**Hand-over after the visit: double-side lapping and polishing machine**

The customer makes optical and sensor wafers in quartz, glass and ceramic. He now laps one face at a time and loses parallelism at every turn-over. He wants a floor-standing planetary machine that works both faces at once.

**Work**
- Five 150 mm wafers a run, 0.675 mm thick, with thickness variation of 5 µm or better within a wafer.
- Pressure set by recipe from 1 to 12 kPa on the five wafers.
- Mean sliding speed of at least 0.4 m/s, alike on both faces.
- Thin wafers must come off without being pried up.

**Must fit what he has**
- Toothed carriers: 85 teeth, 12 diametral pitch, 20 degrees, root 175.3 mm. He wants a first set from us.
- Pads 485.4 mm outside, 172.7 mm inside.
- Supply 230 V three-phase, 20 A. Water G1/4, 2 to 4 bar. Floor drain. No compressed air.

**Slurry**
- Alumina or ceria in water, pH 7 to 11, 20 to 35 °C.
- Up to 200 ml/min, recirculated from at least 15 litres. Rinse water must not dilute it.

**Room and handling**
- Floor space 1,600 x 1,100 mm with doors shut, height 2,400 mm, mass 1,100 kg dry.
- Loading height between 900 and 1,100 mm, with 150 mm of hand room when open.
- Both plates must come off for refacing without disturbing spindle bearings.

**Safety**
- The plates must not close while the operator's hands are between them, and must stay up if power fails.

**Business**
- About 25 machines a year. It is a premium product: accuracy and uptime sell it, but price is compared.
- We have the usual machine builder's shop, with printing, sheet work, welding, turning, milling and grinding. Outside we use moulders, extruders, foundries, forges, gear cutters, platers, electronics assemblers and catalogue suppliers.

# The design

## What the work asks of the machine

Five wafers have an area of 5 × π × 75² = 88,400 mm². So 12 kPa is 1,060 N and 1 kPa is 88 N. I set the top force at 1,223 N, or 13.8 kPa.

The worst drag on the gears comes with the upper plate stopped. Both faces then hold the carriers back. With friction taken as 0.5, that is 2 × 0.5 × 1,060 N, shared equally by sun and ring gear: 530 N each.

## Gears around the given carrier

A 70-tooth sun and 85-tooth carriers need a ring of 70 + 2 × 85 = 240 teeth. Five carriers mesh at equal spacing because (70 + 240) / 5 is whole. They orbit at radius 164 mm. Their centres are 192.8 mm apart and their tips measure 184.2 mm, so they pass with 8.7 mm to spare.

A wafer centred in its carrier would sweep radius 89 to 239 mm. The pad runs from 86.4 to 242.7 mm, so both edges would stay unworn and stand proud. I put the pocket 6 mm off centre. The sweep becomes 83 to 245 mm and passes both edges.

## Main choices

| Question | Chosen | Alternative | Why it loses |
|---|---|---|---|
| Equal sliding on both faces | Lower plate fixed, upper plate at twice the orbit speed | Both plates turn | Needs one more servo drive, and a second large bearing set under the slurry |
| Frame | Columns left and right of the plates | The same two tubes behind the plates | 1,223 N × 348 mm tilts them 0.5 mrad, or 0.23 mm across the plate, which the gimbal must then follow at every change of force |
| Pressing force | Servo screw and load cell | Loose weights | The upper lap plate alone weighs 41 kg, or 4.5 kPa, so 1 kPa is out of reach; an air cylinder has no supply here |
| Upper plate's attitude | Gimbal | Rigid spindle | 0.01 mm per 100 mm out of square is 0.05 mm over the plate, ten times the tolerance |
| Unloading | Ring gear drops | Fixed ring gear | Its teeth stand 13 mm above the pad and block the wafer |

## Three drives on one axis

| Drive | Motor and ratio | Top speed | Torque at about 90% efficiency | Needed at 12 kPa |
|---|---|---|---|---|
| Sun | 750 W, 29 × 2 | 52 rpm | 125 N m | 530 × 0.074 = 39 N m |
| Ring | 750 W, 29 × 2.5 | 41 rpm | 155 N m | 530 × 0.254 = 135 N m |
| Upper plate | 1,500 W, 17 × 2 | 59 rpm | 215 N m | 530 × 0.164 = 87 N m |

With the sun at 50 rpm and the ring at 23 rpm, the carriers orbit at 29 rpm. The upper plate then needs 58 rpm. Sliding speed at the carrier's centre is 0.50 m/s on both faces.

The lower drives hang from the iron bed on four ground posts. The welded base carries the machine but does not locate the plates.

## A head that presses by its own weight

The moving head weighs about 197 kg by estimate, or 1,930 N. The ball nut pushes up on a load cell, and the carriage lies on that cell. To press with 1,223 N, the screw lets go of that much and still carries about 700 N. The cell's load never reverses, so backlash stays out of the force control.

The head's weight turns the 5 mm screw with 1,930 × 0.005 / 2π = 1.5 N m. The motor's 1.3 N m brake holds 4.7 N m through the 3.6:1 belt. If that belt breaks, the motor's brake is useless, so a second brake of 4 N m is keyed to the screw itself.

The head travels only while two buttons, 430 mm apart, are held. A switch takes over for the last 6 mm, where no finger fits.

## Letting the plate settle

The gimbal rocks 2 degrees about two crossed axes. At 215 N m each 16 mm pin end takes 215 / (2 × 0.0385) = 2,790 N, which is 7 MPa on its 25 mm bush. The pin bends at 2,790 × 16.5 / 402 = 115 MPa at the housing wall. Twice the rated torque would bring it to 230 MPa, past the yield of annealed 304, about 205 MPa. So I limit the upper drive's current to what gives 320 N m, where the pin bends at 115 × 320 / 215 = 171 MPa.

The plate behind the upper lap is 430 stainless because it grows about as iron does. In 304, a 5 K rise would put 6.5 × 10⁻⁶ × 5 × 390 = 0.013 mm between the two across the screw circle, and dish the lap.

## Slurry and the dropping ring

A peristaltic pump delivers 2.5 ml a turn, or 250 ml/min at 100 rpm, and slurry touches only its tube and the barbs of its ports. The nozzle drips into a revolving trough, and twelve holes lead through plate and pad. A diverter returns the drain to the tank only while slurry is fed. Otherwise its spring leads to waste.

Two Tr20 x 4 screws, tied by a belt, lower the ring 28.6 mm. Its top goes from 13 mm above the pad to 15.6 mm below. The wafer slides over the pad's edge, where a finger gets under it.

## Materials and processes at 25 a year

| Pieces | Material | Process | What it asks of the shape |
|---|---|---|---|
| Bed, carriage, centre post | Cast iron | Cast on foam patterns, machined | No pattern tooling; ribs instead of mass, as the bed's round body alone would weigh 188 kg if solid |
| Lap plates | Cast iron | Cast, turned, lapped | Turned rings, 35 mm thick; the lower one has a screw ledge in its bore |
| Ring bowl, drain pan, splash ring | Aluminium A356 | Cast, turned, coated | Round sections |
| Columns, bridge | Steel S235 | Turned; plasma-cut and milled | Hollow columns carry cables and hose |
| Sun shaft, spindle | 17-4PH | Turned, ground | Seats ground between centres |
| Quill, hangers | Steel C45 | Turned, ground, hard chromed | Straight diameters for grinding |
| Ring gear, lower subplate, gimbal ring | Stainless 304 | Turned, milled or drilled | Ring teeth wire-cut |
| Sun gear | Cast iron | Turned, wire-cut | We have no 12-pitch hob |
| Upper subplate, trough | Stainless 430 | Turned, milled | Expansion matched to the lap |
| Base; hood and cabinet | Steel S235; DC01 | Laser, bend, weld, powder coat | Constant sheet thickness, room for bends |
| Carriers; pads | G10; polyurethane | Laser-cut; pads also routed | Flat parts, renewed in service |

Motors, reducers, bearings, rails, screws, belts, brakes, seals, boot, pump, tank and switchgear are bought.

## Building it from the middle

1. Weld the base and stand it on its feet.
2. Build post, drives, ring lift, bed and columns as one unit, lower it through the deck and bolt it down.
3. Fit drain pan, ring bowl, lower plate, sun gear and splash ring.
4. Build the head on the bridge and set it on the columns.
5. Fit gimbal and upper plate, then bring the ring gear in between the columns. They leave 636 mm for its 558 mm.
6. Add cabinet, covers, slurry unit and hood, then dress the plates and calibrate the force.

## Check against the brief

- **Five wafers, given carriers and pads:** met, with 85 teeth of 12 pitch, root 175.3 mm, and pads 485.4 by 172.7 mm. The first set is five G10 carriers, 0.5 mm thick.
- **Thickness variation 5 µm:** to be tested after dressing.
- **Pressure:** 12 kPa met, with 13.8. The 1 kPa end is to be tested, as 88 N is only 1.8% of the 5 kN cell and rail friction adds to the error. If that is too much, the force must be measured below the rails.
- **Sliding speed 0.4 m/s:** met, 0.50 at each carrier's centre on both faces. Averaged over a wafer, the upper face slides about 6% faster, as the carrier spins faster against the upper plate. Running that plate at about 56 rpm evens the two out.
- **Unloading without prying:** to be tested. The splash rim stands 10 mm above the pad, so wafers are lifted over it by hand.
- **Slurry:** flow and volume met, 250 ml/min for 200 and 18 litres for 15. The wetted plastics and rubbers stand 35 °C. Undiluted slurry not met: after a rinse the line holds 28 mm² × 3.4 m = 0.1 litre of water, which goes to the tank when feeding starts. The diverter must stay on waste until that is through. How well rinse and slurry then stay apart, and how long the coated aluminium lasts at pH 11, are to be tested.
- **Size:** met, 1,400 x 951 x 2,125 mm within 1,600 x 1,100 x 2,400.
- **Mass 1,100 kg:** estimated at 950 to 980 kg, to be weighed.
- **Loading height and hand room:** met, 990 mm for 900 to 1,100; 185 mm between pads and 172 mm above the raised ring gear's top, for 150.
- **Supply 20 A:** met, 3,400 / (0.85 × 1.73 × 230 × 0.65) + 240 / (0.9 × 230 × 0.65) = 17.3 A with everything at rated power, on the two phases that also feed the 24 V supply.
- **Water, drain, no air:** met, with a G1/4 inlet, valve and spray rated for 4 bar, waste hoses to the floor drain and only electric drives. Spray and rinse at 2 bar are to be tested.
- **Refacing:** spindle bearings left undisturbed met; lifting the plates out not met yet. With the sun gear off, the 485.4 mm lower plate lifts through the ring gear's 504.6 mm tips. The upper platen comes off whole once six screws are drawn from above, and its lap plate is unscrewed on the bench. The lower plate weighs 41 kg and the platen more, so both need a low lifting arm under the raised head. That arm is not in the model yet and has to be designed.
- **Hands and power failure:** holding torque met, 4.7 and 4 N m against 1.5; protection of hands not met, and the safety circuit is to be tested. The buttons do not protect a second person, and at 430 mm one forearm can press both. After a belt break, the screw brake acts only once its current is cut. So a guard must enclose the plates, with an interlock that takes away the torque of lift, sun, ring and upper plate and shuts both brakes while it is open; that adds a door to every loading. Still to be worked out are its panels round columns, bed and cabinet, its door and switches, and their place in the stop circuit. The model that follows does not have this guard yet, and must not be released without it.
- **Cost:** not costed; parts and hours must be priced for 25 machines a year before release.

Weak spots still open: changing the ring belt means taking out the lower subplate and ring bowl. As uptime sells the machine, the belt's life and the hours for a change have to be worked out. Wire-cutting the sun gear is slow, so a gear cutter must be asked for a price on hobbing it.

design.py (build123d, millimetres) builds the pieces and their assembly, and ends with product, the parts list, where each made piece names the folder of its shop programs. Its other words: bodies: what moves as one, the first standing still; joins: how the copies of a body hold; joints: a tree, each at 0 in the pose drawn; stops: copies that meet at the end of a range; couples: gears, screws, belts and cables; springs: their two ends; order: each copy with the way it comes from, and how far; show: about six seconds of the product at work; carries: the load of its use; yearly: how many are made in a year; spec: the ratings, loads, sizes and flows of such a product; drives: what moves each axis; tools: tool points with their payload; harnesses: wires and cables with their ends, holds and runs, cut to length; fills: oil, gas, sand, potting or vacuum in a vessel, not drawn. Part 1 of 9:

FILE: design.py
"""Planetary double-side lapping and polishing machine with 485 mm plates.

The lower plate stands still. Sun gear, ring gear and upper plate each have a servo; a fourth lifts and loads the head.
The origin lies on the floor under the plates' axis. Sizes that end in _Z are heights over the floor, head and ring up.
"""

import math
from collections import namedtuple
from functools import cache

from build123d import *


# ---------------------------------------------------------------- Fits and standard parts
FIT = 0.04  # comes off a spigot or a sliding shaft
EASY = 0.12  # comes off a spigot in a wide or milled bore
TIGHT = 0.05  # goes onto a pressed shaft
SLIP = 0.02  # comes off a ground seat on which a hub or bearing slides
BREAK, LEAD_IN = -0.5, -1  # chamfers, which a section gives in place of a corner's radius
HAND_EDGE = 0.3  # the break on edges that a hand meets; the sheets of base, cabinet and hood are brushed to it before they are coated
Metric = namedtuple("Metric", "pitch clear head counterbore key")
METRIC = {3: Metric(0.5, 3.4, 5.5, 6.5, 2.5), 4: Metric(0.7, 4.5, 7, 8, 3), 5: Metric(0.8, 5.5, 8.5, 10, 4),
          6: Metric(1, 6.6, 10, 11, 5), 8: Metric(1.25, 9, 13, 15, 6), 10: Metric(1.5, 11, 16, 18, 8),
          12: Metric(1.75, 13.5, 18, 20, 10), 16: Metric(2, 17.5, 24, 26, 14), 20: Metric(2.5, 22, 30, 33, 17)}
BUTTON_HEADS = {3: (5.7, 2), 4: (7.6, 2.5), 5: (9.5, 3), 6: (10.5, 4), 8: (14, 5)}  # head, key
HEXAGON_HEADS = {6: (10, 4), 8: (13, 5.3), 20: (30, 12.5)}  # flats, height
TAPER_BORE, TAPER_OD, TAPER_W, TAPER_CUP = 40, 68, 19, 14.5  # taper roller bearing 32008
RACE_TIGHT = 0.025  # N7 in a housing, n6 on a shaft
CUP_SEAT, CONE_SEAT = TAPER_OD - RACE_TIGHT, TAPER_BORE + RACE_TIGHT
CAGE_ROOM_D, CAGE_ROOM_END = 61, TAPER_W + 4  # the cage stands out behind the cup
SEAL_BORE, SEAL_OD, SEAL_W = 45, 62, 8
COLLAR_D, COLLAR_H = 50, 6  # the shoulder behind a bearing cone
SEAT_D, KEY_W, KEY_H, KEY_SUNK, KEYWAY = 35, 10, 8, 5, 3.3  # hub seats to DIN 6885
WASHER_D, WASHER_T = 44, 4
SUPPORT_WASHER = (45, SEAT_D, 2.5)  # DIN 988 S, between a shaft's shoulder and its pulley
REDUCER_WASHER, BRACKET_WASHER = (21, 8.4, 4), (17, 6.4, 3)  # DIN 7349, over slots
LOCK_WASHER_T, GREASE_RING_T, THREAD_RELIEF, RELIEF_DEPTH = 2, 0.3, 4, 1.15
NIPPLE_THREAD, NIPPLE_DEPTH, NIPPLE_PAD_D, NIPPLE_PAD_H, GREASE_WAY = 6, 5.5, 16, 2, 5  # DIN 71412
CHEEK_DOWEL, TOP_DOWEL, SLING_THREAD = (8, 30), (8, 24), 12
LockNut = namedtuple("LockNut", "thread pitch od width")
SHAFT_NUT, COLUMN_NUT = LockNut(40, 1.5, 58, 14), LockNut(60, 2, 80, 16)
BALL_SCREW_NUT, LEAD_SCREW_NUT = LockNut(20, 1, 32, 10), LockNut(15, 1, 25, 8)

# ---------------------------------------------------------------- Drives
Servo = namedtuple("Servo", "square circle screw spigot spigot_h flange shaft reach length encoder")
GEAR_SERVO = Servo(80, 90, 6, 70, 3, 8, 19, 35, 112, 76)
PLATE_SERVO = Servo(130, 145, 8, 110, 6, 12, 22, 55, 156, 90)
LIFT_SERVO = Servo(60, 70, 5, 50, 3, 7.5, 14, 30, 136, 56)
Reducer = namedtuple("Reducer", "square circle nose length ratio servo")
GEAR_REDUCER = Reducer(110, 120, 64, 110, 29, GEAR_SERVO)
PLATE_REDUCER = Reducer(140, 150, 76, 130, 17, PLATE_SERVO)
OUTPUT_D, OUTPUT_BOSS, OUTPUT_SHOULDER, OUTPUT_INSIDE, INPUT_D, INPUT_PILOT = 28, 36, 36, 50, 36, 20
DRIVE_KEY_W, DRIVE_KEY_H, DRIVE_KEY_L, DRIVE_KEY_SUNK = 8, 7, 36, 4  # DIN 6885
TAKE_UP = 8  # length of the slots that tension a belt
TENSIONER, TENSIONER_GAP, TENSIONER_HOLES, TENSION_REACH = (16, 40, 15), 12, 26, 12  # its screw pushes on the reducer's nose
Belt = namedtuple("Belt", "pitch width teeth large small")
SUN_BELT, RING_BELT, UPPER_BELT = Belt(8, 36, 100, 64, 32), Belt(8, 36, 112, 80, 32), Belt(8, 36, 110, 64, 32)
LIFT_BELT = Belt(5, 15, 93, 72, 20)  # geared so that the motor's brake holds three times the head's weight
TIE_BELT = Belt(5, 15, 230, 80, 80)
PITCH_LINE = {8: 0.686, 5: 0.572}  # from a pulley's rim out to the belt's cords
GROOVE_D, GROOVE_SUNK = 0.65, 0.11  # of the pitch: the standard grooves of bought pulleys are drawn round
H8M_DEPTH, H8M_ROOT_R, H8M_FLARE, H8M_TIP_R = 3.6, 2.63, 7, 1  # the ring pulley's groove, ISO 13050 H8M
PULLEY_W, PULLEY_HUB = 44, 16
SMALL_PULLEY_L, SMALL_PULLEY_HUB = 28, 8
BELT_OFFSET = OUTPUT_SHOULDER + PULLEY_W / 2
SMALL_BELT_OFFSET = (SMALL_PULLEY_L + SMALL_PULLEY_HUB) / 2
SET_SCREW, SHAFT_FLAT = (5, 8), 1  # a pulley's set screw, and the depth of the flat under it
Support = namedtuple("Support", "bore square flange_d circle screw pilot seat flange inner")
FK15, FK20 = Support(15, 52, 63, 50, 5, 40, 19, 15, 36), Support(20, 68, 85, 70, 6, 57, 32, 22, 56)
GEAR_MOTOR_D, GEAR_MOTOR_L, GEAR_MOTOR_SHAFT, GEAR_MOTOR_REACH, GEAR_MOTOR_BOSS, GEAR_MOTOR_CIRCLE = 42, 117, 8, 22, 25, 32
GEARHEAD_L, BRAKE_D, BRAKE_L = 50, 46, 25
COUPLING_D, COUPLING_L, COUPLING_HUB, COUPLING_BORE = 30, 35, 11, 10
Stool = namedtuple("Stool", "span height width foot holes")  # a motor bracket of hat section
STOOL_T = 4
GEAR_MOTOR_STOOL, LIFT_MOTOR_STOOL = Stool(80, 77, 56, 30, 120), Stool(88, 36, 76, 30, 128)
SENSOR_D, SENSOR_L, SENSOR_NOSE, SENSOR_GAP = 12, 60, 8, 1.5
BRACKET_T, BRACKET_W, BRACKET_FOOT, BRACKET_HOLE = 3, 50, 32, 20


def centres(belt):
    """The distance of the two pulleys at which a belt is taut."""
    step = (belt.large - belt.small) * belt.pitch / (2 * math.pi)
    free = (belt.teeth - (belt.large + belt.small) / 2) * belt.pitch / 2
    return (free + math.sqrt(free ** 2 - 2 * step ** 2)) / 2


# ---------------------------------------------------------------- Base
BASE_Z, DECK_Z = 80, 710
BASE_LEFT, BASE_RIGHT, BASE_HALF, BASE_CORNER = -416, 420, 335, 196  # the rear corner repeats the front one
BASE_KNEE = BASE_LEFT + BASE_CORNER
BASE_PLAN = [(BASE_RIGHT, BASE_HALF), (BASE_KNEE, BASE_HALF), (BASE_LEFT, BASE_HALF - BASE_CORNER),
             (BASE_LEFT, BASE_CORNER - BASE_HALF), (BASE_KNEE, -BASE_HALF), (BASE_RIGHT, -BASE_HALF)]
WALL_T, WALL_BEND, FLOOR_T, DECK_T, DECK_EDGE, DECK_HOLE = 8, 8, 10, 15, 5, 570
WALL_H = DECK_Z - DECK_T - BASE_Z
PANEL_X, PANEL_Z, PANEL_W, PANEL_H, PANEL_DEPTH, PANEL_T = (BASE_KNEE + BASE_RIGHT) / 2, 390, 458, 554, 15, 1.5
PANEL_BEND, PANEL_SCREWS_X, PANEL_SCREWS_Z = 2.5, 354, 492
SIDE_COVER_START, SIDE_COVER_SCREW = 36, 86  # along the angled face, from the knee
OPENING_H, OPENING_W, CORNER_OPENING_W, SIDE_OPENING_W, OPENING_R = 440, 400, 150, 190, 20
COVER_SEAL_W, COVER_SEAL_H = 15, 19
SPACER_D, TRIM_D, TRIM_T, TRIM_SINK = 18, 26, 6, 17.92  # takes the head of ISO 10642 M8
FOOT_D, FOOT_TOP, FOOT_H, FOOT_RIM, FOOT_SKIRT, FOOT_SOCKET, FOOT_BLEND = 88, 56, 35, 3, 16, 8, 8
FEET = [(x, y) for x in (-205, 370) for y in (-280, 280)]
JACK_SCREW, JACK_SCREW_L, JACK_BOSS_D, JACK_BOSS_H = 20, 110, 45, 25
CABLE_PORT_Y, CABLE_PORT_Z, CABLE_PORT, PORT_GUARD_T, PORT_GUARD_LIP = 10, 195, (460, 80), 1.5, 6  # from the cabinet into the base
DRIP_EDGE, DRIP_EDGE_T, DRIP_EDGE_Z = (490, 18, 16), 1.5, 262  # over the port: length, leg and reach
FLOOR_DRAIN, FLOOR_DRAINS = (8, 60), [(385, -190), (385, 0), (385, 190), (-370, 0)]
SERVICE_X, INLET_Z, VALVE_Z, HOSE_PORT_Z, INLET_D, HOSE_PORT_D = 372, 470, 560, 400, 20, 20  # rear wall
LEAD_PORT_X, LEAD_PORT_Z = -170, 632  # for the diverter's cable
INLET_L, INLET_BRANCH, VALVE_BODY, VALVE_PORT, SPRAYER_TAIL = 44, 26, (36, 44), 18, 58
REGULATOR_D, REGULATOR_L, REGULATOR_STEM = 13, 22, (6, 10)
CAULK = 5
BED_CAULK = 3
SPRAYER_X, SPRAYER_Y, SPRAYER_TURN = 290, -245, 25
HOLDER_D, HOLDER_H, HOLDER_SHANK, HOLDER_BORE = 54, 17, 30, 23
HOLDER_L, HOLDER_FLOOR, HOSE_GUIDE = 30, 4, 11.5
SPRAYER_D, SPRAYER_GRIP, SPRAYER_RAKE, SPRAYER_HEAD, SPRAYER_AIM = 37, 80, 18, 44, 52

# ---------------------------------------------------------------- Bed, surround and columns
BED_D, BED_H, EAR_R, EAR_FLANK = 650, 85, 58, 35
BED_Z = DECK_Z + BED_H
BED_BORE, BED_WALL, BED_RIB, BED_BOSS, BED_CIRCLE, HANGER_BOSS = 180, 15, 12, 44, 608, 70
COLUMN_X, COLUMN_D = 356, 76
COLUMN_BORE, COLUMN_SOCKET, COLUMN_PILOT, NUT_RECESS_D, NUT_RECESS_H, COLUMN_TAIL = 45, 40, 10, 92, 25, 20
SURROUND_OD, SURROUND_ID, PAN_H, GASKET_T, RIM_Z = 620, 594, 91, 1.5, 1000
SPIGOT_D, SPIGOT_H, PAN_FLOOR, PAN_FALL, GUTTER_D = 606, 6, 10, 10, 510
STANDPIPE_ID, STANDPIPE_OD, STANDPIPE_H = 220, 236, 55
PAN_CIRCLE, SHIELD_OD, SHIELD_T, SHIELD_GAP, SHIELD_SPLIT = 198, 212, 2, 1, 0.5
WIPER_W, WIPER_T, WIPER_FOOT, WIPER_LEG, WIPER_HOLES, WIPER_HOLES_IN = 36, 2.5, 38, 26, (15, 29), 7
BLADE_T, BLADE_DROP, BLADE_HOLES, BLADE_HOLES_DOWN, BLADE_STRIP_H, BLADE_GAP = 3, 6, 20, 18, 16, 2
DRAIN_THREAD, DRAIN_PITCH, DRAIN_BORE, HOSE_ID, HOSE_OD, HOSE_BEND = 26.44, 1.814, 20, 25, 32, 100  # G3/4
DRAIN_Z, DRAIN_TURN = BED_Z + PAN_FLOOR + DRAIN_BORE / 2, 28  # level with the gutter's floor
OVERFLOW_Z, OVERFLOW_TURN = BED_Z + 38, 42  # under the standpipe's rim
DRAIN_STUB, HOSE_START, HOSE_REACH, WASTE_FALL, RETURN_DIP = 12, 12, 140, 770, 25  # the waste hoses end over the shop's floor drain
DIVERTER_D, DIVERTER_AT, DIVERTER_ARM, DIVERTER_NECK, ACTUATOR = 46, 65, 35, 32, (60, 70, 55)

# ---------------------------------------------------------------- Plates and gears
PLATE_OD, PLATE_ID, PAD_Z = 485.4, 172.7, 990
PLATE_T, PAD_T = 35, 1.5
PAD_LINES, PAD_GRID, PAD_GROOVE_W, PAD_GROOVE_DEPTH = 11, 44, 1.5, 0.6
MODULE, PRESSURE_ANGLE, BACKLASH = 25.4 / 12, 20, 0.15  # 12 diametral pitch
SUN_TEETH, RING_TEETH = 70, 240
CARRIERS, CARRIER_TEETH, CARRIER_ROOT, CARRIER_T = 5, 85, 175.3, 0.5
WAFER_D, WAFER_T, WAFER_FLAT, POCKET_D = 150, 0.675, 57.5, 150.8  # wafer 150 in wafer pocket 150
POCKET_OFFSET = 6  # the wafer loops over both edges of the pads, and wears them flat
ORBIT_D = MODULE * (SUN_TEETH + CARRIER_TEETH)
SUN_Z, SUN_H, SUN_BORE, SUN_CIRCLE = 975, 30, 56, 88
RING_OD, RING_Z, RING_H, RING_DROP = 558, 965, 38, 28.6
RING_RECESS_D, RING_RECESS_H = 518, 10
RING_GRIP = RING_H - 6.5  # its screws go in from above, with their heads just under its face
RING_ADDENDUM = 0.8  # of the module: its tips clear the carriers' roots by twice the ring's worst run-out
LOWER_PLATE_Z = PAD_Z - PAD_T - PLATE_T

# ---------------------------------------------------------------- Lower spindle and ring lift
SUBPLATE_D, SUBPLATE_T, SUBPLATE_BOSS, SUBPLATE_BORE, SUBPLATE_GUTTER, PILOT_H = 470, 32, 120, 56, 15, 5
SUBPLATE_Z = LOWER_PLATE_Z - SUBPLATE_T
GUTTER_OD, WEEP_HOLES, WEEP_D, WEEP_CIRCLE = 148, 6, 11, 150
POST_CIRCLE, SUBPLATE_CIRCLE, SUBPLATE_SLINGS, LOWER_PLATE_CIRCLE = 140, 86, 96, 161
PLATE_LEDGE, LEDGE_BORE, PLATE_DOWEL, PLATE_DOWELS, PLATE_DOWEL_HOLE = 12, 144, (10, 24), 340, 10.2
PLATE_PLUG, PLATE_SLINGS, PLATE_SLING_TURN = (8, 10), 3, 15  # the lifting threads lie between the ledge's screws and the weep holes
DRIP_SKIRT_ID, DRIP_SKIRT_KNEE, DRIP_SKIRT_OD, DRIP_SKIRT_CIRCLE = 106, 134, 196, 120
DRIP_SKIRT_T, DRIP_SKIRT_BEND, DRIP_SKIRT_FALL = 1.5, 6, 30
SUN_HUB_D, SUN_HUB_T, SUN_SKIRT_ID, SUN_SKIRT_H = 136, 18, 128, 12
DRIVE_PLATE_Z, LIFT_PLATE_Z, SHELF_T = 430, 590, 20
DRIVE_TOP_Z = DRIVE_PLATE_Z + SHELF_T
DRIVE_PLATE_HALF = [(70, -145), (70, -185), (185, -185), (230, -50), (230, 50), (185, 185), (65, 272)]
LIFT_PLATE_HALF = [(62, -276), (190, -190), (225, -50), (225, 50), (190, 190), (65, 190), (65, 143)]
POST_D, POST_BORE, POST_FLANGE_D, POST_FLANGE_T, POST_SPIGOT = 104, 56, 170, 20, 4
POST_Z, POST_TOP_Z = DRIVE_TOP_Z - POST_SPIGOT, SUBPLATE_Z + PILOT_H
SUN_PULLEY_Z = DRIVE_TOP_Z - OUTPUT_SHOULDER + PULLEY_HUB  # the shoulder behind its hub
PULLEY_SEAT_L, PULLEY_KEY_L, HUB_SEAT_L, HUB_KEY_L = 58, 50, 46, 36
SUN_SHAFT_Z = SUN_PULLEY_Z - PULLEY_SEAT_L
SLEW_BORE, SLEW_OD, SLEW_W, SLEW_PITCH, SLEW_INNER, SLEW_OUTER, SLEW_SINK = 115, 240, 28, 178, 139, 217, 8.6
SLEW_HOLE, SLEW_RECESS, SLEW_SEAT = 186, SLEW_OD + 0.2, 3
SLEW_Z = LIFT_PLATE_Z + SLEW_SEAT
POST_NIPPLE_Z, NIPPLE_SIDE = 520, 165  # both nipples face the side cover
TUBE_OD, TUBE_ID, TUBE_FLANGE_D, TUBE_FLANGE_T, TUBE_SPIGOT, TUBE_FILLET = 122, 108, 160, 14, 4, 1.5
TUBE_Z, BOWL_Z = LIFT_PLATE_Z + OUTPUT_SHOULDER + PULLEY_W, 888
BOWL_FLOOR, BOWL_FALL, BOWL_ID, BOWL_LIP, BOWL_COLLAR_D, BOWL_COLLAR_H = 12, 15, 510, 3, 122, 27
BOWL_SKIRT_ID, BOWL_SKIRT_OD, BOWL_SKIRT_H, BOWL_DRAINS, BOWL_DRAIN_D, BOWL_DRAIN_CIRCLE = 250, 266, 41, 8, 25, 476
HANGER_PITCH, HANGER_D, HANGER_HEAD_D, HANGER_TAIL_D, HANGER_SPIGOT = 300, 40, 50, 32, 4
BUSH_OD, BUSH_L, BUSH_FLANGE_D, BUSH_FLANGE_T = 50, 60, 58, 5
BUSH_TOP_Z = LIFT_PLATE_Z + SHELF_T + BUSH_FLANGE_T
SLEEVE_L = BUSH_TOP_Z - BUSH_L - RING_DROP - DRIVE_TOP_Z
LEAD_X, LEAD_D, LEAD, LEAD_L, LEAD_TAIL = centres(TIE_BELT) / 2, 20, 4, 190, 15  # Tr20x4
LEAD_Z, TIE_PULLEY_Z = DRIVE_PLATE_Z + FK15.seat, 476
FlangeNut = namedtuple("FlangeNut", "bore body length flange_d flange circle holes")
LEAD_NUT = FlangeNut(LEAD_D, 32, 44, 55, 12, 45, (30, 150, 270))
RING_SENSOR_X = -100
RING_SENSORS_H = (LIFT_PLATE_Z + SHELF_T - 5 - DRIVE_TOP_Z, LIFT_PLATE_Z - 24 - DRIVE_TOP_Z)

# ---------------------------------------------------------------- Bridge and hood
BRIDGE_Z, BRIDGE_T = 1475, 38
HOOD_Z = BRIDGE_Z + BRIDGE_T
HOOD_W, HOOD_H, HOOD_R, HOOD_FRONT = 816, 612, 60, -115
HOOD_DEPTH, HOOD_T, HOOD_GAP = 440, 1.5, 1
HOOD_Y = HOOD_FRONT + HOOD_DEPTH / 2
HATCH_W, HATCH_H, HATCH_LAP, VENTS, VENT_PITCH, VENT = 560, 440, 25, (4, 8), (120, 16), (90, 6)
CLEAT, CLEAT_Y, CLEAT_HOLES = (20, 40, 25), (75, 225), 20
BRIDGE_POCKET, BRIDGE_POCKET_AT, SLING_AT = (200, 150, 26), (260, 210), (250, 85)
TOP_SLINGS, SHELF_SLING = ((-140, 120), (100, 120)), (168, -72)  # the whole head hangs on these three, over its centre of gravity
COLUMN_FOOT = BED_H - COLUMN_SOCKET - NUT_RECESS_H + COLUMN_TAIL  # its two shoulders, from its lower end
COLUMN_HEAD = COLUMN_FOOT + COLUMN_SOCKET + BRIDGE_Z - BED_Z + COLUMN_PILOT
COLUMN_L, COLUMN_RELIEF, COLUMN_RELIEF_D = COLUMN_HEAD + BRIDGE_T - COLUMN_PILOT + COLUMN_TAIL, 5, 57

# ---------------------------------------------------------------- Head
RAIL_X, RAIL_Y, RAIL_Z, RAIL_L, RAIL_W, RAIL_H, RAIL_PITCH, RAIL_SINK = 110, 130, 1760, 480, 23, 22, 60, 9
BLOCK_H, BLOCK_W, BLOCK_L, BLOCK_HOLES, BLOCKS_Z = 40, 48, 84, 35, (1764, 1935)
CHEEK_T, CHEEK_FOOT, CHEEK_HEAD, TOP_PLATE_Z = 30, 160, 75, 2022
CHEEK_FOOT_HOLES, CHEEK_HEAD_HOLES = (30, 85, 140), (28, 56)
CHEEK_DOWELS, CHEEK_KNEE, RAIL_SHOULDER = {"Cheek dowel": 57, "Diamond pin": 113}, 50, 4
DIAMOND_LAND, DIAMOND_WAIST, DIAMOND_TIGHT, DIAMOND_PLAY, PUNCH_WAY = 1.5, 6.5, 0.01, 0.02, 5.5
TOP_PLATE = [(-185, 55), (-95, 55), (-95, 100), (125, 100), (125, 210), (85, 305), (44, 305), (44, 215),
             (-44, 215), (-44, 305), (-85, 305), (-125, 210), (-185, 110)]
CARRIAGE_Z, CARRIAGE_TOP_Z, CARRIAGE_LEFT, CARRIAGE_WALL, CARRIAGE_RIB, CARRIAGE_BOSS = 1722, 1984, -135, 18, 12, 124
CARRIAGE_BACK = RAIL_Y - BLOCK_H
BLOCK_PAD, BLOCK_LIP, CAST_FILLET, QUILL_NIPPLE_Z, QUILL_LAND, QUILL_CORE = 3, (12, 6), 5, 1955, 50, 94
MOTOR_SHELF_Z, MOTOR_SHELF_X, MOTOR_GUSSET, MOTOR_RIB, SHELF_HOLES = 1995, (140, 330), 125, 16, ((149, 45), (200, 82), (260, 82))
NUT_SHELF_Z, NUT_SHELF_T, NUT_SHELF_W, NUT_SHELF_REACH, NUT_SHELF_BORE = 1860, 24, 124, 110, 46
SCREW_Y, BALL_D, BALL_LEAD, BALL_TAIL_D = 145, 25, 5, 17
SCREW_Z = TOP_PLATE_Z + SHELF_T - FK20.seat
SCREW_PULLEY_Z = SCREW_Z + FK20.inner + BALL_SCREW_NUT.width + 2
BALL_NUT = FlangeNut(BALL_D, 40, 51, 62, 10, 51, (0, 45, 135, 180, 225, 315))
CELL_D, CELL_H, CELL_BORE, CELL_SPLIT, CELL_CIRCLE = 100, 30, 41, 68, 84
TAIL_BORE, TAIL_OD, TAIL_W, TAIL_TIGHT, TAIL_FLOAT = 15, 42, 13, 0.01, 1  # ball bearing 6302, with room to follow the screw's length
TAIL_INNER, TAIL_KEY, TAIL_KEY_SUNK, TAIL_KEYWAY = 23.6, (5, 5, 14), 3, 2.3  # DIN 6885
ANVIL_WAY = 28  # under that bearing: an anvil backs its inner ring while the screw is pressed in
Brake = namedtuple("Brake", "d height circle bore hub hub_l rotor rotor_t")
SCREW_BRAKE = Brake(84, 41, 72, 31, 23, 18, 60, 6)  # holds 4 N m; the head's weight turns the screw with 1.5
GAP_MAGNET_Z, GAP_SWITCH_Z = 1752, 1566  # the switch is closed over the last 6 above the work, and on to the buffers
GAP_BRACKET, GAP_HOLES = (45, 95), 5  # the upper holes take the switch for thicker work
BUFFER_D, BUFFER_H, BUFFER_STUD, BUFFER_X, OVERRUN, HEAD_SENSOR_H = 20, 15, 12, 60, 3, 42
BUFFER_Y = CARRIAGE_BACK - CARRIAGE_WALL / 2
QUILL_D, QUILL_BORE, QUILL_FLANGE_T = 88, 56, 15
QUILL_TOP_Z = CARRIAGE_TOP_Z + QUILL_FLANGE_T
UPPER_PULLEY_Z = MOTOR_SHELF_Z + OUTPUT_SHOULDER - PULLEY_HUB

# ---------------------------------------------------------------- Upper platen, boot and feed arm
UPPER_PAD_Z = 1175
STROKE = UPPER_PAD_Z - PAD_Z - WAFER_T
UPPER_SUBPLATE_Z, UPPER_SUBPLATE_T = UPPER_PAD_Z + PAD_T + PLATE_T, 28
SCREW_ROOM_D, SCREW_ROOM_H, UPPER_SLINGS = 30, 8, 76
TROUGH_Z, TROUGH_D, TROUGH_H, CHANNEL_ID, CHANNEL_OD = UPPER_SUBPLATE_Z + UPPER_SUBPLATE_T, 420, 40, 276, 364
CHANNEL_DEPTH, FEED_HOLES, FEED_HOLE_D, FEED_CIRCLES = 32, 6, 6, (296, 344)
CHANNEL_EDGE, CHANNEL_CORNER, FEED_TUBE_L, FEED_TUBE_HOLE, FEED_TUBE_ROOM, PILOT_RISE = 3, 4, 60, 7.8, 9, 3
FEED_TUBE_Z = TROUGH_Z + TROUGH_H - CHANNEL_DEPTH - FEED_TUBE_L
HUB_D, HUB_SEAM_Z, HUB_TOP_Z = 212, 1309, 1358
CAP_PLUG, CAP_PLUG_Z, CAP_PLUG_TURN = (8, 10), 1324, 262
CAP_PLUG_THREAD, OIL_WAY = 12, 6.8  # that plug closes a way through which the gimbal is oiled
HOUSING_CIRCLE, HOUSING_GRIP, UPPER_PLATE_CIRCLE = 180, 85, 390
GIMBAL_Z, GIMBAL_D, GIMBAL_H, GIMBAL_PLAY, GIMBAL_LAND, GIMBAL_RELIEF, ROCK = 1272, 110, 36, 0.2, 3, 0.8, 2
PIN_D, PIN_BUSH_OD, PIN_BUSH_L, PIN_BUSH_AT, CROSS_PIN_L, TRUNNION_L = 16, 18, 25, 26, 100, 80
PIN_SCREW, PIN_SCREW_CIRCLE, CROSS_PIN_SCREW, PULLER = (8, 20), 180, (8, 10), (8, 16)
SPINDLE_Z, CAP_BORE, CAP_ROOM_D, CAP_ROOM_H = 1250, 51.2, 120, 25
GUARD_Z, GUARD_H, GUARD_CORNER, GUARD_SCREWS, GUARD_SCREW_Z = 1181, 74, 42, 8, 1202
GUARD_T, GUARD_STANDOFF, GUARD_HOLE = 3, 40, TROUGH_D + 3
GUARD_R = PLATE_OD / 2 + GUARD_STANDOFF + GUARD_T
UPRIGHT_ANGLE, UPRIGHT_RADII, UPRIGHT_W, UPRIGHT_FOOT, UPRIGHT_H, UPRIGHT_NOTCH = 205, (122, 196), 27, 20, 63, 20
UPRIGHT_T, UPRIGHT_HOLE, UPRIGHT_HOLES, UPRIGHT_HOLE_DOWN = 10, 6, 12, 8
STAY_D = 2.5
STAY_HOLE, STAY_SEAT = 2.6, 2.5
STAY_L = UPRIGHT_RADII[1] - UPRIGHT_RADII[0] - UPRIGHT_W + 2 * STAY_SEAT
NECK_D, NECK_Z, QUILL_Z, CUFF_D, CUFF_H = 98, 1362, 1381, 106, 12
NECK_FLOOR, NECK_FLAT, NECK_FLAT_H = 3, 46, 19.5
BOOT_COLLAR_D, BOOT_COLLAR_Z = 95, 1457
BOOT_OD, BOOT_ID, BOOT_WALL, BOOT_FOLDS, BOOT_TOP_CUFF = 150, 104, 1.2, (3,) * 13 + (13, 13), 15
CLAMP_W, CLAMP_T, CLAMP_SQUEEZE = 9, 0.8, 0.25
ARM_X, ARM_Y, ARM_Z, ARM_DROOP, ARM_D, ARM_L = 78, 100, 1373, 8.5, 12, 240
EXTENSION_D, EXTENSION_AT, EXTENSION_L, ARM_SCREWS_AT = 8, 165, 245, (175, 191)
NOZZLE_AT, NOZZLE_D, NOZZLE_DISC, VENT_SCREW, VENT_SCREW_AT, VENT_SCREW_L, VENT_SCREW_H = 37, 4.5, 10, 3, 83, 25, 27
NOZZLE_L = 18  # short, so that the uprights' stay passes under it with the platen fully rocked
ARM_BORE, ARM_SOCKET, ARM_ROOT, ARM_WAY, STOPPER, STOPPER_AT = 8, 8.2, 24, 5, (9, 10), 87
NOZZLE_BORE, NOZZLE_MOUTH, NOZZLE_MOUTH_L, SOLDER_GAP = 2.5, 2, 6, 0.1
FEED_BLOCK_Z, FEED_BLOCK_W, FEED_STEM_W, FEED_STEM_H, FEED_TOWER_W, FEED_TOWER_H, FEED_WELL = 1363, 18, 32, 16, 26, 40, 23
RISER_X, RISER_Z, RISER_L, PIPE_D, PIPE_WALL, PIPE_SEAT = 25, 1386, 350, 8, 1, 7.8

# ---------------------------------------------------------------- Cabinet
CAB_W, CAB_FRONT, CAB_REAR, CAB_Z, CAB_TOP_Z, CAB_SLOPE, CAB_T = 522, -345, 415, 76, 1018, 88, 2
CAB_RIGHT = BASE_RIGHT + CAB_W
CAB_H = CAB_TOP_Z - CAB_Z
CAB_SIDE = [(CAB_REAR, CAB_H), (CAB_FRONT + CAB_SLOPE, CAB_H), (CAB_FRONT, CAB_H - CAB_SLOPE), (CAB_FRONT, 0), (CAB_REAR, 0)]
DOOR_GAP, DOOR_DEPTH, DOOR_LIFT, DOOR_DROP, MAT_T = 3, 22, 8, 12, 3
DOOR_SIDE = [(CAB_REAR, CAB_H - DOOR_DROP), (CAB_FRONT + CAB_SLOPE - DOOR_DROP, CAB_H - DOOR_DROP), CAB_SIDE[2], (CAB_FRONT, DOOR_LIFT), (CAB_REAR, DOOR_LIFT)]
DOOR_X = CAB_RIGHT + DOOR_GAP + DOOR_DEPTH
STIFFENER_W, STIFFENER_H, STIFFENER_T, STIFFENER_GAP = 40, 18, 3, 5
CABINET_SCREWS_Y, CABINET_SCREWS_Z, CONTACT_WASHER, TOP_STIFFENERS_Y = 520, (120, 400, 660), (18, 8.2, 1.4), (-30, 190)
FRAME_W, DOOR_SEAL_W, DOOR_SEAL_SQUEEZE, DOOR_SWING = 28, 8, 1.5, 205
HINGE_D, HINGE_L, HINGE_PIN, HINGE_PIN_L, HINGE_LEAF, HINGES_Z = 14, 80, 8, 28, 20, (250, 850)
HINGE_X, HINGE_Y = CAB_RIGHT + (DOOR_GAP - HINGE_D) / 2, CAB_REAR + HINGE_D / 2
LOCK_Y, LOCKS_Z, LOCK_D, LOCK_FLATS, LOCK_PLUG, LOCK_CAM, LOCK_CAM_T = CAB_FRONT + 62, (300, 780), 19, 16, 13, 42, 4
LOCK_L = DOOR_DEPTH + DOOR_GAP + CAB_T
BACK_PLATE, BACK_PLATE_Y, BACK_PLATE_Z, BACK_PLATE_T, BACK_PLATE_OFF = (600, 680), 35, 590, 2.5, 20
DIN_L, DIN_W, DIN_H, DIN_AT = 480, 35, 7.5, (-20, 150)
DUCT_L, DUCT_W, DUCT_H, DUCT_WALL, DUCT_SPAN, DUCT_SLOT, DUCT_PITCH = 500, 60, 60, 2, 270, 14, 20
LINK_DUCT_L = DUCT_SPAN + DUCT_W
Clamps = namedtuple("Clamps", "side x z count pitch")  # a row of wire entries on the top (1) or underside (-1) of a device
DinDevice = namedtuple("DinDevice", "width height depth nose shoulder clamps")


def both_sides(z, count, pitch, top="top", under="bottom"):
    return {top: Clamps(1, 0, z, count, pitch), under: Clamps(-1, 0, z, count, pitch)}


BREAKER, SMALL_BREAKER = DinDevice(53.4, 85, 68, 45, 44, both_sides(22, 3, 17.8)), DinDevice(35.6, 85, 68, 45, 44, both_sides(22, 2, 17.8))
CONTACTOR = DinDevice(45, 85, 97, 51, 68, both_sides(22, 3, 12) | both_sides(52, 2, 12, "coil", "mirror"))
DISTRIBUTOR = DinDevice(106, 85, 50, 45, 40, {"top": Clamps(1, 0, 22, 4, 8), **{f"way {k}": Clamps(-1, 65 - 26 * k, 22, 4, 6) for k in range(1, 5)}})
SAFETY_RELAY = DinDevice(22.5, 100, 115, 80, 95, both_sides(45, 4, 5) | both_sides(65, 4, 5, "first input", "second input"))
SUPPLY = DinDevice(60, 125, 113, 110, 100, {"output": Clamps(1, 0, 50, 4, 6.4), "input": Clamps(-1, 0, 50, 3, 6.4)})
TERMINAL, COMMON_TERMINAL = (DinDevice(6.2 * count, 47.7, 42, 33, 31.5, both_sides(20, count, 6.2)) for count in (1, 3))
END_STOP = DinDevice(8, 44, 30, 30, 20, {})
Amplifier = namedtuple("Amplifier", "width height depth holes_x holes_y")
PLATE_AMP, GEAR_AMP, LIFT_AMP = Amplifier(80, 180, 180, 68, 168), Amplifier(70, 168, 180, 58, 156), Amplifier(40, 168, 170, 28, 156)
AMPS, AMP_ROW = [(GEAR_AMP, 215), (PLATE_AMP, 125), (LIFT_AMP, 50), (GEAR_AMP, -20)], -140  # sun, upper plate, lift and ring
AMP_LUG, AMP_MAINS_Z, AMP_MAINS_PITCH, AMP_MOTOR_Z, AMP_ENCODER_Z, AMP_BUS = 13, 64, 7.6, 64, 86, 40
AMP_SAFE_Z, AMP_SAFE_PITCH, AMP_BRAKE_Z = 106, 5, 128  # the lift's drive only
CONTROLLER, CONTROLLER_AT, BOARD_T, BOARD_STANDOFF = (200, 150), (-175, AMP_ROW), 1.6, 12
Header = namedtuple("Header", "ref x y")  # a connector's middle on its board
HEADERS = {"supply": Header("J1", 65, 58), "safety": Header("J2", 25, 58), "bus": Header("J3", 88, 20),
           "number keys": Header("J4", -15, 58), "function keys": Header("J5", -45, 58), "display": Header("J6", -73, 58),
           "load cell": Header("J7", -82, -58), "head down": Header("J8", -61, -58), "head up": Header("J9", -45, -58),
           "ring up": Header("J10", -21, -58), "ring down": Header("J11", -5, -58), "ring lift": Header("J12", 12, -58), "valve": Header("J13", 28, -58),
           "stirrer": Header("J14", 50, -58), "pump": Header("J15", 66, -58), "fan": Header("J16", 82, -58), "diverter": Header("J17", 71, -23)}
FAN_AT, FILTER_AT, FAN_CUT, FAN_W = (800, 230), (800, 880), 124, 148.5  # rear wall
LOUVRE_H, FILTER_MAT_W, FILTER_MAT_T, FILTER_DEPTH, FAN_DEPTH, FAN_D, FAN_HUB, FAN_ROTOR_H, FAN_BLADES = 16, 118, 12, 18, 75, 115, 46, 24, 7
ISOLATOR_AT, ISOLATOR_HOLES, GLAND_AT, GLAND_D = (650, 880), 48, (650, 150), 25  # rear wall
SMALL_GLANDS_X, SMALL_GLAND_D, CORD_D, LEAD_CABLE_D = (490, 540), 16, 11.4, 5.6  # rear wall
EARTH_STUDS, EARTH_STUD, EARTH_WASHER, LUG_T = ((730, 790), (585, 860), (880, 560)), (6, 16), (12, 6.4, 1.6), 1  # rear wall
FLOOR_STUD, WALL_BONDS, BRIDGE_BOND, HOOD_WASHER = (490, -270), ((-270, 250), (-110, 630)), (330, -75), (14, 6.1, 1.2)
DOOR_SWITCH, DOOR_SWITCH_Z, DOOR_SWITCH_HOLES, DOOR_SWITCH_GAP, WELD_PAD_W = (36, 26, 13), 620, 22, 2, 20
DOOR_SWITCH_Y, WELD_PAD_T = CAB_FRONT + CAB_T + FRAME_W + 4 + DOOR_SWITCH[0] / 2, DOOR_GAP + DOOR_DEPTH - CAB_T - DOOR_SWITCH[2]

# What holds the cables
CABLE_RAIL, CABLE_RAIL_T, CABLE_RAIL_ROW, CABLE_RAILS_Z, TIE_PITCH, TIE_SLOT = Stool(490, 50, 24, 22, 522), 3, -326, (330, 570), 20, (7, 10)
TIE_BRIDGE, TIE_BRIDGE_T = Stool(26, 16, 12, 14, 0), 1.5
STRIP_W, CABLE_POST, CABLE_ARM, STRIP_HOLES, CABLE_ARM_AT = 30, (45, 290), (132, 138), (9, 29), (230, 181)  # foot and leg of the angled strips
TIE_POST_L, TIE_POST_FLATS, TIE_POST_THREAD, TIE_POST_STUD, TIE_POST_X = 40, 10, 6, 10, 54

# The control panel, from the middle of the slope
FASCIA, FASCIA_UP, FASCIA_T, FASCIA_R = (468, 98), 2, 1, 6
MEMBRANE_T = 0.3
KEYPAD_T = FASCIA_T + MEMBRANE_T
KEY_PITCH, KEY_CAP, KEY_HOLE, KEY_RISE, KEY_COLUMN = 19, 15.6, 16.4, FASCIA_T - 0.1, 112
KEYS = {"White key": [(-5, 0), (-5, 3), (-3, 3), (2, 3), *[(-1, row) for row in range(4)], *[(col, row) for col in (1, 2, 3) for row in range(3)]],
        "Yellow key": [(0, 3), *[(col, row) for col in (4, 5) for row in range(4)]],
        "Red key": [(-3, 0), (-3, 2)], "Green key": [(-5, 2)]}  # column outward from the middle, row from the top
WINDOW, WINDOW_UP = (140, 30), 30
BUTTON_OUT, BUTTON_UP, BUTTON_HOLE, BUTTON_TRAVEL, STOP_AT, STOP_TRAVEL, LEGEND_D = 215, 31, 22.3, 4, (-50, -27), 5, 58
BEZEL_D, BEZEL_H, BUTTON_THREAD, BUTTON_D, MUSHROOM_D = 28, 11, 22, 23, 40
LCD, LCD_HOLES = (170, 44), (163, 36)
FUNCTION_BOARD = [(-198, -46), (-101, -46), (-101, 46), (-198, 46)]
NUMBER_BOARD = [(83, -46), (198, -46), (198, 46), (101, 46), (101, -14), (83, -14)]
KEY_BOARD_AT, KEY_BOARD_HOLES, KEY_HEADER_Y = 150, (58, 84), -41

# ---------------------------------------------------------------- Slurry unit behind the base
TRAY, TRAY_Y, TRAY_T, TRAY_ARM, TRAY_ARMS, TRAY_ARM_Y = (410, 240, 25), 475, 2, (40, 390, 12), 240, 395
TANK, TANK_WALL, TANK_R, LID_T, LID_STEP = (380, 220, 260), 4, 25, 15, 5
TANK_Z = BASE_Z + TRAY_T
LID_TOP_Z = TANK_Z + TANK[2] + LID_T - LID_STEP
STIRRER_X, STIRRER_L, PROPELLER_D, PUMP_X, PUMP_HOLES, PUMP_H = 85, 280, 80, 220, (70, 116), 105
PUMP_W, PUMP_HEAD_D, PUMP_HEAD_H, PUMP_COVER_T, PUMP_PORTS, PUMP_PORT_H, PUMP_REACH = 90, 84, 30, 3, 44, 120, 66
PUMP_TUBE_D, PUMP_TUBE_BORE, PUMP_TUBE_LEG, PUMP_BARB_L, ROLLER_D, ROLLER_CIRCLE = 8, 4.8, 28, 10, 16, 30  # 2.5 ml a turn
FITTING_D, FITTING_GRIP, FITTING_KNEE = 14, 16, 8  # push-in fittings for tube 8
SUCTION_X, SUCTION_Y, SUCTION_L, SUCTION_OVER = PUMP_X - PUMP_PORTS / 2, TRAY_Y + PUMP_REACH + FITTING_KNEE, 250, FITTING_GRIP  # its union sits on the lid
STRAINER_D, STRAINER_H, STRAINER_WALL, STRAINER_SOCKET, STRAINER_SLOT = 40, 22, 2, 12, 0.4


# ================================================================ Where the pieces stand
DOWN = Rot(0, 180, 0)
TO_FRONT, TO_REAR = Rot(90, 0, 0), Rot(0, 0, 180) * Rot(90, 0, 0)  # z out of a wall, y up
TO_RIGHT, TO_LEFT = Rot(0, 0, 90) * TO_FRONT, Rot(0, 0, -90) * TO_FRONT


def level(z):
    return Pos(0, 0, z)


def circle(frame, count, d, start=0):
    return [frame * Rot(0, 0, start + 360 * k / count) * Pos(d / 2, 0, 0) for k in range(count)]


def corners(frame, across, up):
    return [frame * Pos(i * across / 2, j * up / 2, 0) for i in (-1, 1) for j in (-1, 1)]


def pair(frame, across):
    return [frame * Pos(i * across / 2, 0, 0) for i in (-1, 1)]


def raised(frames, z):
    return [frame * level(z) for frame in frames]


def key_spot(column, row):
    out = KEY_COLUMN + (abs(column) - 1) * KEY_PITCH
    return Pos(math.copysign(out, column), (1.5 - row) * KEY_PITCH, 0)


SUN_DRIVE = Pos(0, centres(SUN_BELT), DRIVE_TOP_Z) * DOWN
RING_DRIVE = Pos(0, -centres(RING_BELT), LIFT_PLATE_Z) * Rot(0, 0, -90)
UPPER_DRIVE = Pos(centres(UPPER_BELT), 0, MOTOR_SHELF_Z)
DRIVES = {"Sun": (SUN_DRIVE, GEAR_REDUCER), "Ring": (RING_DRIVE, GEAR_REDUCER), "Upper": (UPPER_DRIVE, PLATE_REDUCER)}
LIFT_DRIVE = Pos(0, SCREW_Y + centres(LIFT_BELT), SCREW_PULLEY_Z - STOOL_T) * Rot(0, 0, -90)
JACK_STOOL = Pos(-LEAD_X, 0, DRIVE_PLATE_Z) * Rot(0, 0, 90) * DOWN
TENSIONERS = [frame * Rot(0, 0, turn) * Pos(reducer.nose / 2 + TENSIONER_GAP + TENSIONER[0] / 2, 0, SHELF_T)
              for (frame, reducer), turn in zip(DRIVES.values(), (-90, 180, 180))]
STIRRER_STOOL = Pos(STIRRER_X, TRAY_Y, LID_TOP_Z) * Rot(0, 0, 90)
JACK_DRIVE, STIRRER_DRIVE = (stool * level(GEAR_MOTOR_STOOL.height) * DOWN for stool in (JACK_STOOL, STIRRER_STOOL))
WALLS = [Pos(PANEL_X, -BASE_HALF, PANEL_Z) * TO_FRONT, Pos(PANEL_X, BASE_HALF, PANEL_Z) * TO_REAR]
KNEES = [(Pos(BASE_KNEE, side * BASE_HALF, PANEL_Z) * Rot(0, 0, -90 - 45 * side) * TO_FRONT, side) for side in (-1, 1)]
OPENINGS = {"Panel seal": (OPENING_W, WALLS), "Side seal": (SIDE_OPENING_W, [Pos(BASE_LEFT, 0, PANEL_Z) * TO_LEFT]),
            "Corner seal": (CORNER_OPENING_W, [knee * Pos(side * BASE_CORNER / math.sqrt(2), 0, 0) for knee, side in KNEES])}  # by their seals
PANEL_FIXINGS = [at for wall in WALLS for at in corners(wall, PANEL_SCREWS_X, PANEL_SCREWS_Z)]
COVER_FIXINGS = [knee * Pos(side * SIDE_COVER_SCREW, j * PANEL_SCREWS_Z / 2, 0) for knee, side in KNEES for j in (-1, 1)]
HANGERS = corners(Location(), HANGER_PITCH, HANGER_PITCH)
LEAD_SCREWS = pair(Location(), 2 * LEAD_X)
COLUMNS = pair(Location(), 2 * COLUMN_X)
RAILS = [at * TO_FRONT for at in pair(Pos(0, RAIL_Y, RAIL_Z), 2 * RAIL_X)]
BLOCKS = [rail * Pos(0, z - RAIL_Z, 0) * Rot(0, 0, turn) for rail in RAILS for z, turn in zip(BLOCKS_Z, (0, 180))]  # their nipples face each other
BALL_SCREW = Pos(0, SCREW_Y, SCREW_Z) * DOWN
BRAKE = Pos(0, SCREW_Y, HOOD_Z)
GAP_MAGNET, GAP_SWITCH = (Pos(MOTOR_SHELF_X[0] + CARRIAGE_WALL, BUFFER_Y + y, z) * TO_RIGHT * Rot(0, 0, 90)
                          for y, z in ((0, GAP_MAGNET_Z), (DOOR_SWITCH[1] + DOOR_SWITCH_GAP, GAP_SWITCH_Z)))
GAP_STAND = Pos(GAP_SWITCH.position.X + DOOR_SWITCH[2], GAP_SWITCH.position.Y, HOOD_Z)
LEAD_NIPPLES = [lead * Pos(0, LEAD_NUT.flange_d / 2, LIFT_PLATE_Z - LEAD_NUT.flange / 2) * TO_REAR for lead in LEAD_SCREWS]
NIPPLES = {"Centre post": Rot(0, 0, NIPPLE_SIDE) * Pos(POST_D / 2, 0, POST_NIPPLE_Z) * TO_RIGHT,
           "Ring bearing outer ring": Rot(0, 0, NIPPLE_SIDE) * Pos(SLEW_OD / 2, 0, SLEW_Z - SLEW_W / 2) * TO_RIGHT,
           "Carriage": Pos(-NIPPLE_PAD_H - CARRIAGE_BOSS / 2, 0, QUILL_NIPPLE_Z) * TO_LEFT,
           "Ball nut": Pos(0, SCREW_Y + BALL_NUT.flange_d / 2, NUT_SHELF_Z - CELL_H - BALL_NUT.flange / 2) * TO_REAR,
           "Lead nut": LEAD_NIPPLES[0]}
BLOCK_NIPPLES = [guide * Pos(0, BLOCK_L / 2, BLOCK_H - 9) * TO_REAR * Rot(0, 0, turn) for guide, turn in zip(BLOCKS, (0, 180, 180, 0))]
FEED_WAYS = [at for k, d in enumerate(FEED_CIRCLES) for at in circle(Location(), FEED_HOLES, d, k * 180 / FEED_HOLES)]
PLANETS, POCKET = circle(level(PAD_Z), CARRIERS, ORBIT_D), Pos(0, POCKET_OFFSET, 0)
WEEPS = circle(Location(), WEEP_HOLES, WEEP_CIRCLE, 180 / WEEP_HOLES)
PAD_GROOVES = [Rot(0, 0, turn) * Pos(0, (k - PAD_LINES // 2) * PAD_GRID, 0) for turn in (0, 90) for k in range(PAD_LINES)]
CLEATS = [Pos(side * (HOOD_W / 2 - HOOD_T - CLEAT[0] / 2), y, HOOD_Z) * Rot(0, 0, 90 - 90 * side) for y in CLEAT_Y for side in (1, -1)]
HOOD_FIXINGS = [at * Pos(CLEAT[0] / 2 + HOOD_T, -CLEAT_HOLES / 2, CLEAT[2] / 2) * TO_RIGHT for at in CLEATS]
HATCH = Pos(0, HOOD_FRONT + HOOD_DEPTH, HOOD_Z + HOOD_H / 2) * TO_REAR
HATCH_FIXINGS = corners(HATCH, HATCH_W + HATCH_LAP, HATCH_H + HATCH_LAP)
GUARD_FIXINGS = [at * TO_RIGHT for at in circle(level(GUARD_SCREW_Z), GUARD_SCREWS, PLATE_OD, 180 / GUARD_SCREWS)]
UPRIGHTS = [level(TROUGH_Z + TROUGH_H) * Rot(0, 0, UPRIGHT_ANGLE) * Pos(r, 0, 0) for r in UPRIGHT_RADII]
STAY_SEATS = [Pos(x - UPRIGHT_FOOT / 2, 0, UPRIGHT_H - UPRIGHT_HOLE_DOWN) * out for x, out in ((UPRIGHT_W, TO_RIGHT), (0, TO_LEFT))]
ARM = Pos(ARM_X, ARM_Y, ARM_Z) * Rot(0, ARM_DROOP, 0)
SPRAYER = Pos(SPRAYER_X, SPRAYER_Y, DECK_Z)
CABINET = Pos(BASE_RIGHT, 0, CAB_Z)
CABINET_FIXINGS = [at for z in CABINET_SCREWS_Z for at in pair(Pos(BASE_RIGHT + CAB_T + STIFFENER_T, 0, z) * TO_RIGHT, CABINET_SCREWS_Y)]

SLOPE = Pos(BASE_RIGHT + CAB_W / 2, CAB_FRONT + CAB_SLOPE / 2, CAB_TOP_Z - CAB_SLOPE / 2) * Rot(45, 0, 0)
BUTTONS = [SLOPE * Pos(*at, KEYPAD_T) for at in ((-BUTTON_OUT, BUTTON_UP), (BUTTON_OUT, BUTTON_UP), (BUTTON_OUT, -BUTTON_UP))]
STOP = SLOPE * Pos(*STOP_AT, KEYPAD_T)
PANEL_POSTS = [*corners(SLOPE * Pos(-KEY_BOARD_AT, 0, 0) * DOWN, *KEY_BOARD_HOLES), *corners(SLOPE * Pos(KEY_BOARD_AT, 0, 0) * DOWN, *KEY_BOARD_HOLES),
               *corners(SLOPE * Pos(0, WINDOW_UP, 0) * DOWN, *LCD_HOLES)]
GEAR_PLATE = Pos(BASE_RIGHT + CAB_T + BACK_PLATE_OFF + BACK_PLATE_T, BACK_PLATE_Y, BACK_PLATE_Z) * TO_RIGHT
GEAR_PLATE_FIXINGS = corners(GEAR_PLATE, BACK_PLATE[0] - 30, BACK_PLATE[1] - 30)
DIN_RAIL = GEAR_PLATE * Pos(*DIN_AT, 0)
DUCTS = [DIN_RAIL * Pos(0, side * DUCT_SPAN / 2, 0) for side in (1, -1)]
LINK_DUCT = DIN_RAIL * Pos((DUCT_L + DUCT_W) / 2 + DUCT_WALL, 0, 0) * Rot(0, 0, 90)
CABLE_RAILS = [GEAR_PLATE * Pos(0, CABLE_RAIL_ROW, 0), *[Pos(BASE_RIGHT - WALL_T, 0, z) * TO_LEFT for z in CABLE_RAILS_Z]]
SMALL_GLANDS = [Pos(x, CAB_REAR, GLAND_AT[1]) * TO_REAR for x in SMALL_GLANDS_X]
EARTH_POINTS = [*[Pos(x, CAB_REAR - CAB_T, z) * TO_FRONT for x, z in EARTH_STUDS], Pos(*FLOOR_STUD, CAB_Z + CAB_T),
                Pos(DOOR_X - CAB_T, CAB_REAR - 70, EARTH_STUDS[-1][1]) * TO_LEFT]
BOND_POINTS = [*[Pos(BASE_RIGHT - WALL_T, y, z) * TO_LEFT for y, z in WALL_BONDS], Pos(*BRIDGE_BOND, HOOD_Z)]  # like the studs' seats, kept bare of paint
DOOR_SENSOR, DOOR_MAGNET = (Pos(CAB_RIGHT, DOOR_SWITCH_Y, DOOR_SWITCH_Z + rise) * TO_RIGHT for rise in (0, DOOR_SWITCH[1] + DOOR_SWITCH_GAP))
ACROSS = Rot(0, 0, 90)
TIE_BRIDGES = {  # by the wall that they are welded to; the cables lie along them
    "Base floor": [Pos(x, y, BASE_Z + FLOOR_T) * Rot(0, 0, turn) for x, y, turn in ((220, -130, 0), (-20, -130, 0), (-240, -114, 0), (-140, 130, 90))],
    "Base wall": [*[Pos(BASE_LEFT + WALL_T, -114, z) * TO_RIGHT * ACROSS for z in (270, 510)],
                  *[Pos(-140, BASE_HALF - WALL_T, z) * TO_FRONT * ACROSS for z in (260, 490)],
                  *[Pos(404, BASE_HALF, z) * TO_REAR * ACROSS for z in (330, 600)], *[Pos(x, BASE_HALF - WALL_T, 660) * TO_FRONT for x in (250, -100)],
                  KNEES[1][0] * Pos(150, 660 - PANEL_Z, -WALL_T) * DOWN, *[Pos(x, BASE_HALF - WALL_T, LEAD_PORT_Z) * TO_FRONT for x in (200, -20)]],
    "End wall": [Pos(BASE_RIGHT - WALL_T, y, INLET_Z) * TO_LEFT for y in (150, -130)],
    "Cabinet back": [*[Pos(ISOLATOR_AT[0], CAB_REAR - CAB_T, z) * TO_FRONT * ACROSS for z in (380, 680)], Pos(540, CAB_REAR - CAB_T, 960) * TO_FRONT,
                     *[Pos(540, y, CAB_Z + CAB_T) * ACROSS for y in (70, 260)]],
    "Cabinet shell": [*[Pos(x, CAB_FRONT + CAB_T, z) * TO_REAR for x, z in ((850, 850), (570, 850), (740, 810), (520, 810))],
                      *[Pos(x, CAB_FRONT + CAB_T, z) * TO_REAR * ACROSS for x, z in ((470, 660), (890, 730))]]}
CABLE_POSTS = [Pos(x, y, HOOD_Z) * Rot(0, 0, turn) for x, y, turn in ((380, 200, -90), (-280, 60, 90), (-75, 304, -90), (0, 280, -90), (75, 304, -90))]
SHELF_ARM = Pos(*CABLE_ARM_AT, MOTOR_SHELF_Z + SHELF_T + BRACKET_T) * ACROSS * DOWN
TIE_POSTS = [*pair(Pos(0, 298, HOOD_Z), 2 * BRIDGE_POCKET_AT[0]),
             *pair(Pos(0, CARRIAGE_BACK + NUT_SHELF_REACH, NUT_SHELF_Z + NUT_SHELF_T - 8) * TO_REAR, 2 * TIE_POST_X)]
CONTROLLER_POSTS = [post for share in (1, 1 / 3)
                    for post in corners(GEAR_PLATE * Pos(*CONTROLLER_AT, -BACK_PLATE_T), share * (CONTROLLER[0] - 8), CONTROLLER[1] - 10)]
LOCKS = [Pos(DOOR_X, LOCK_Y, z) * TO_RIGHT * Rot(0, 0, 180) for z in LOCKS_Z]
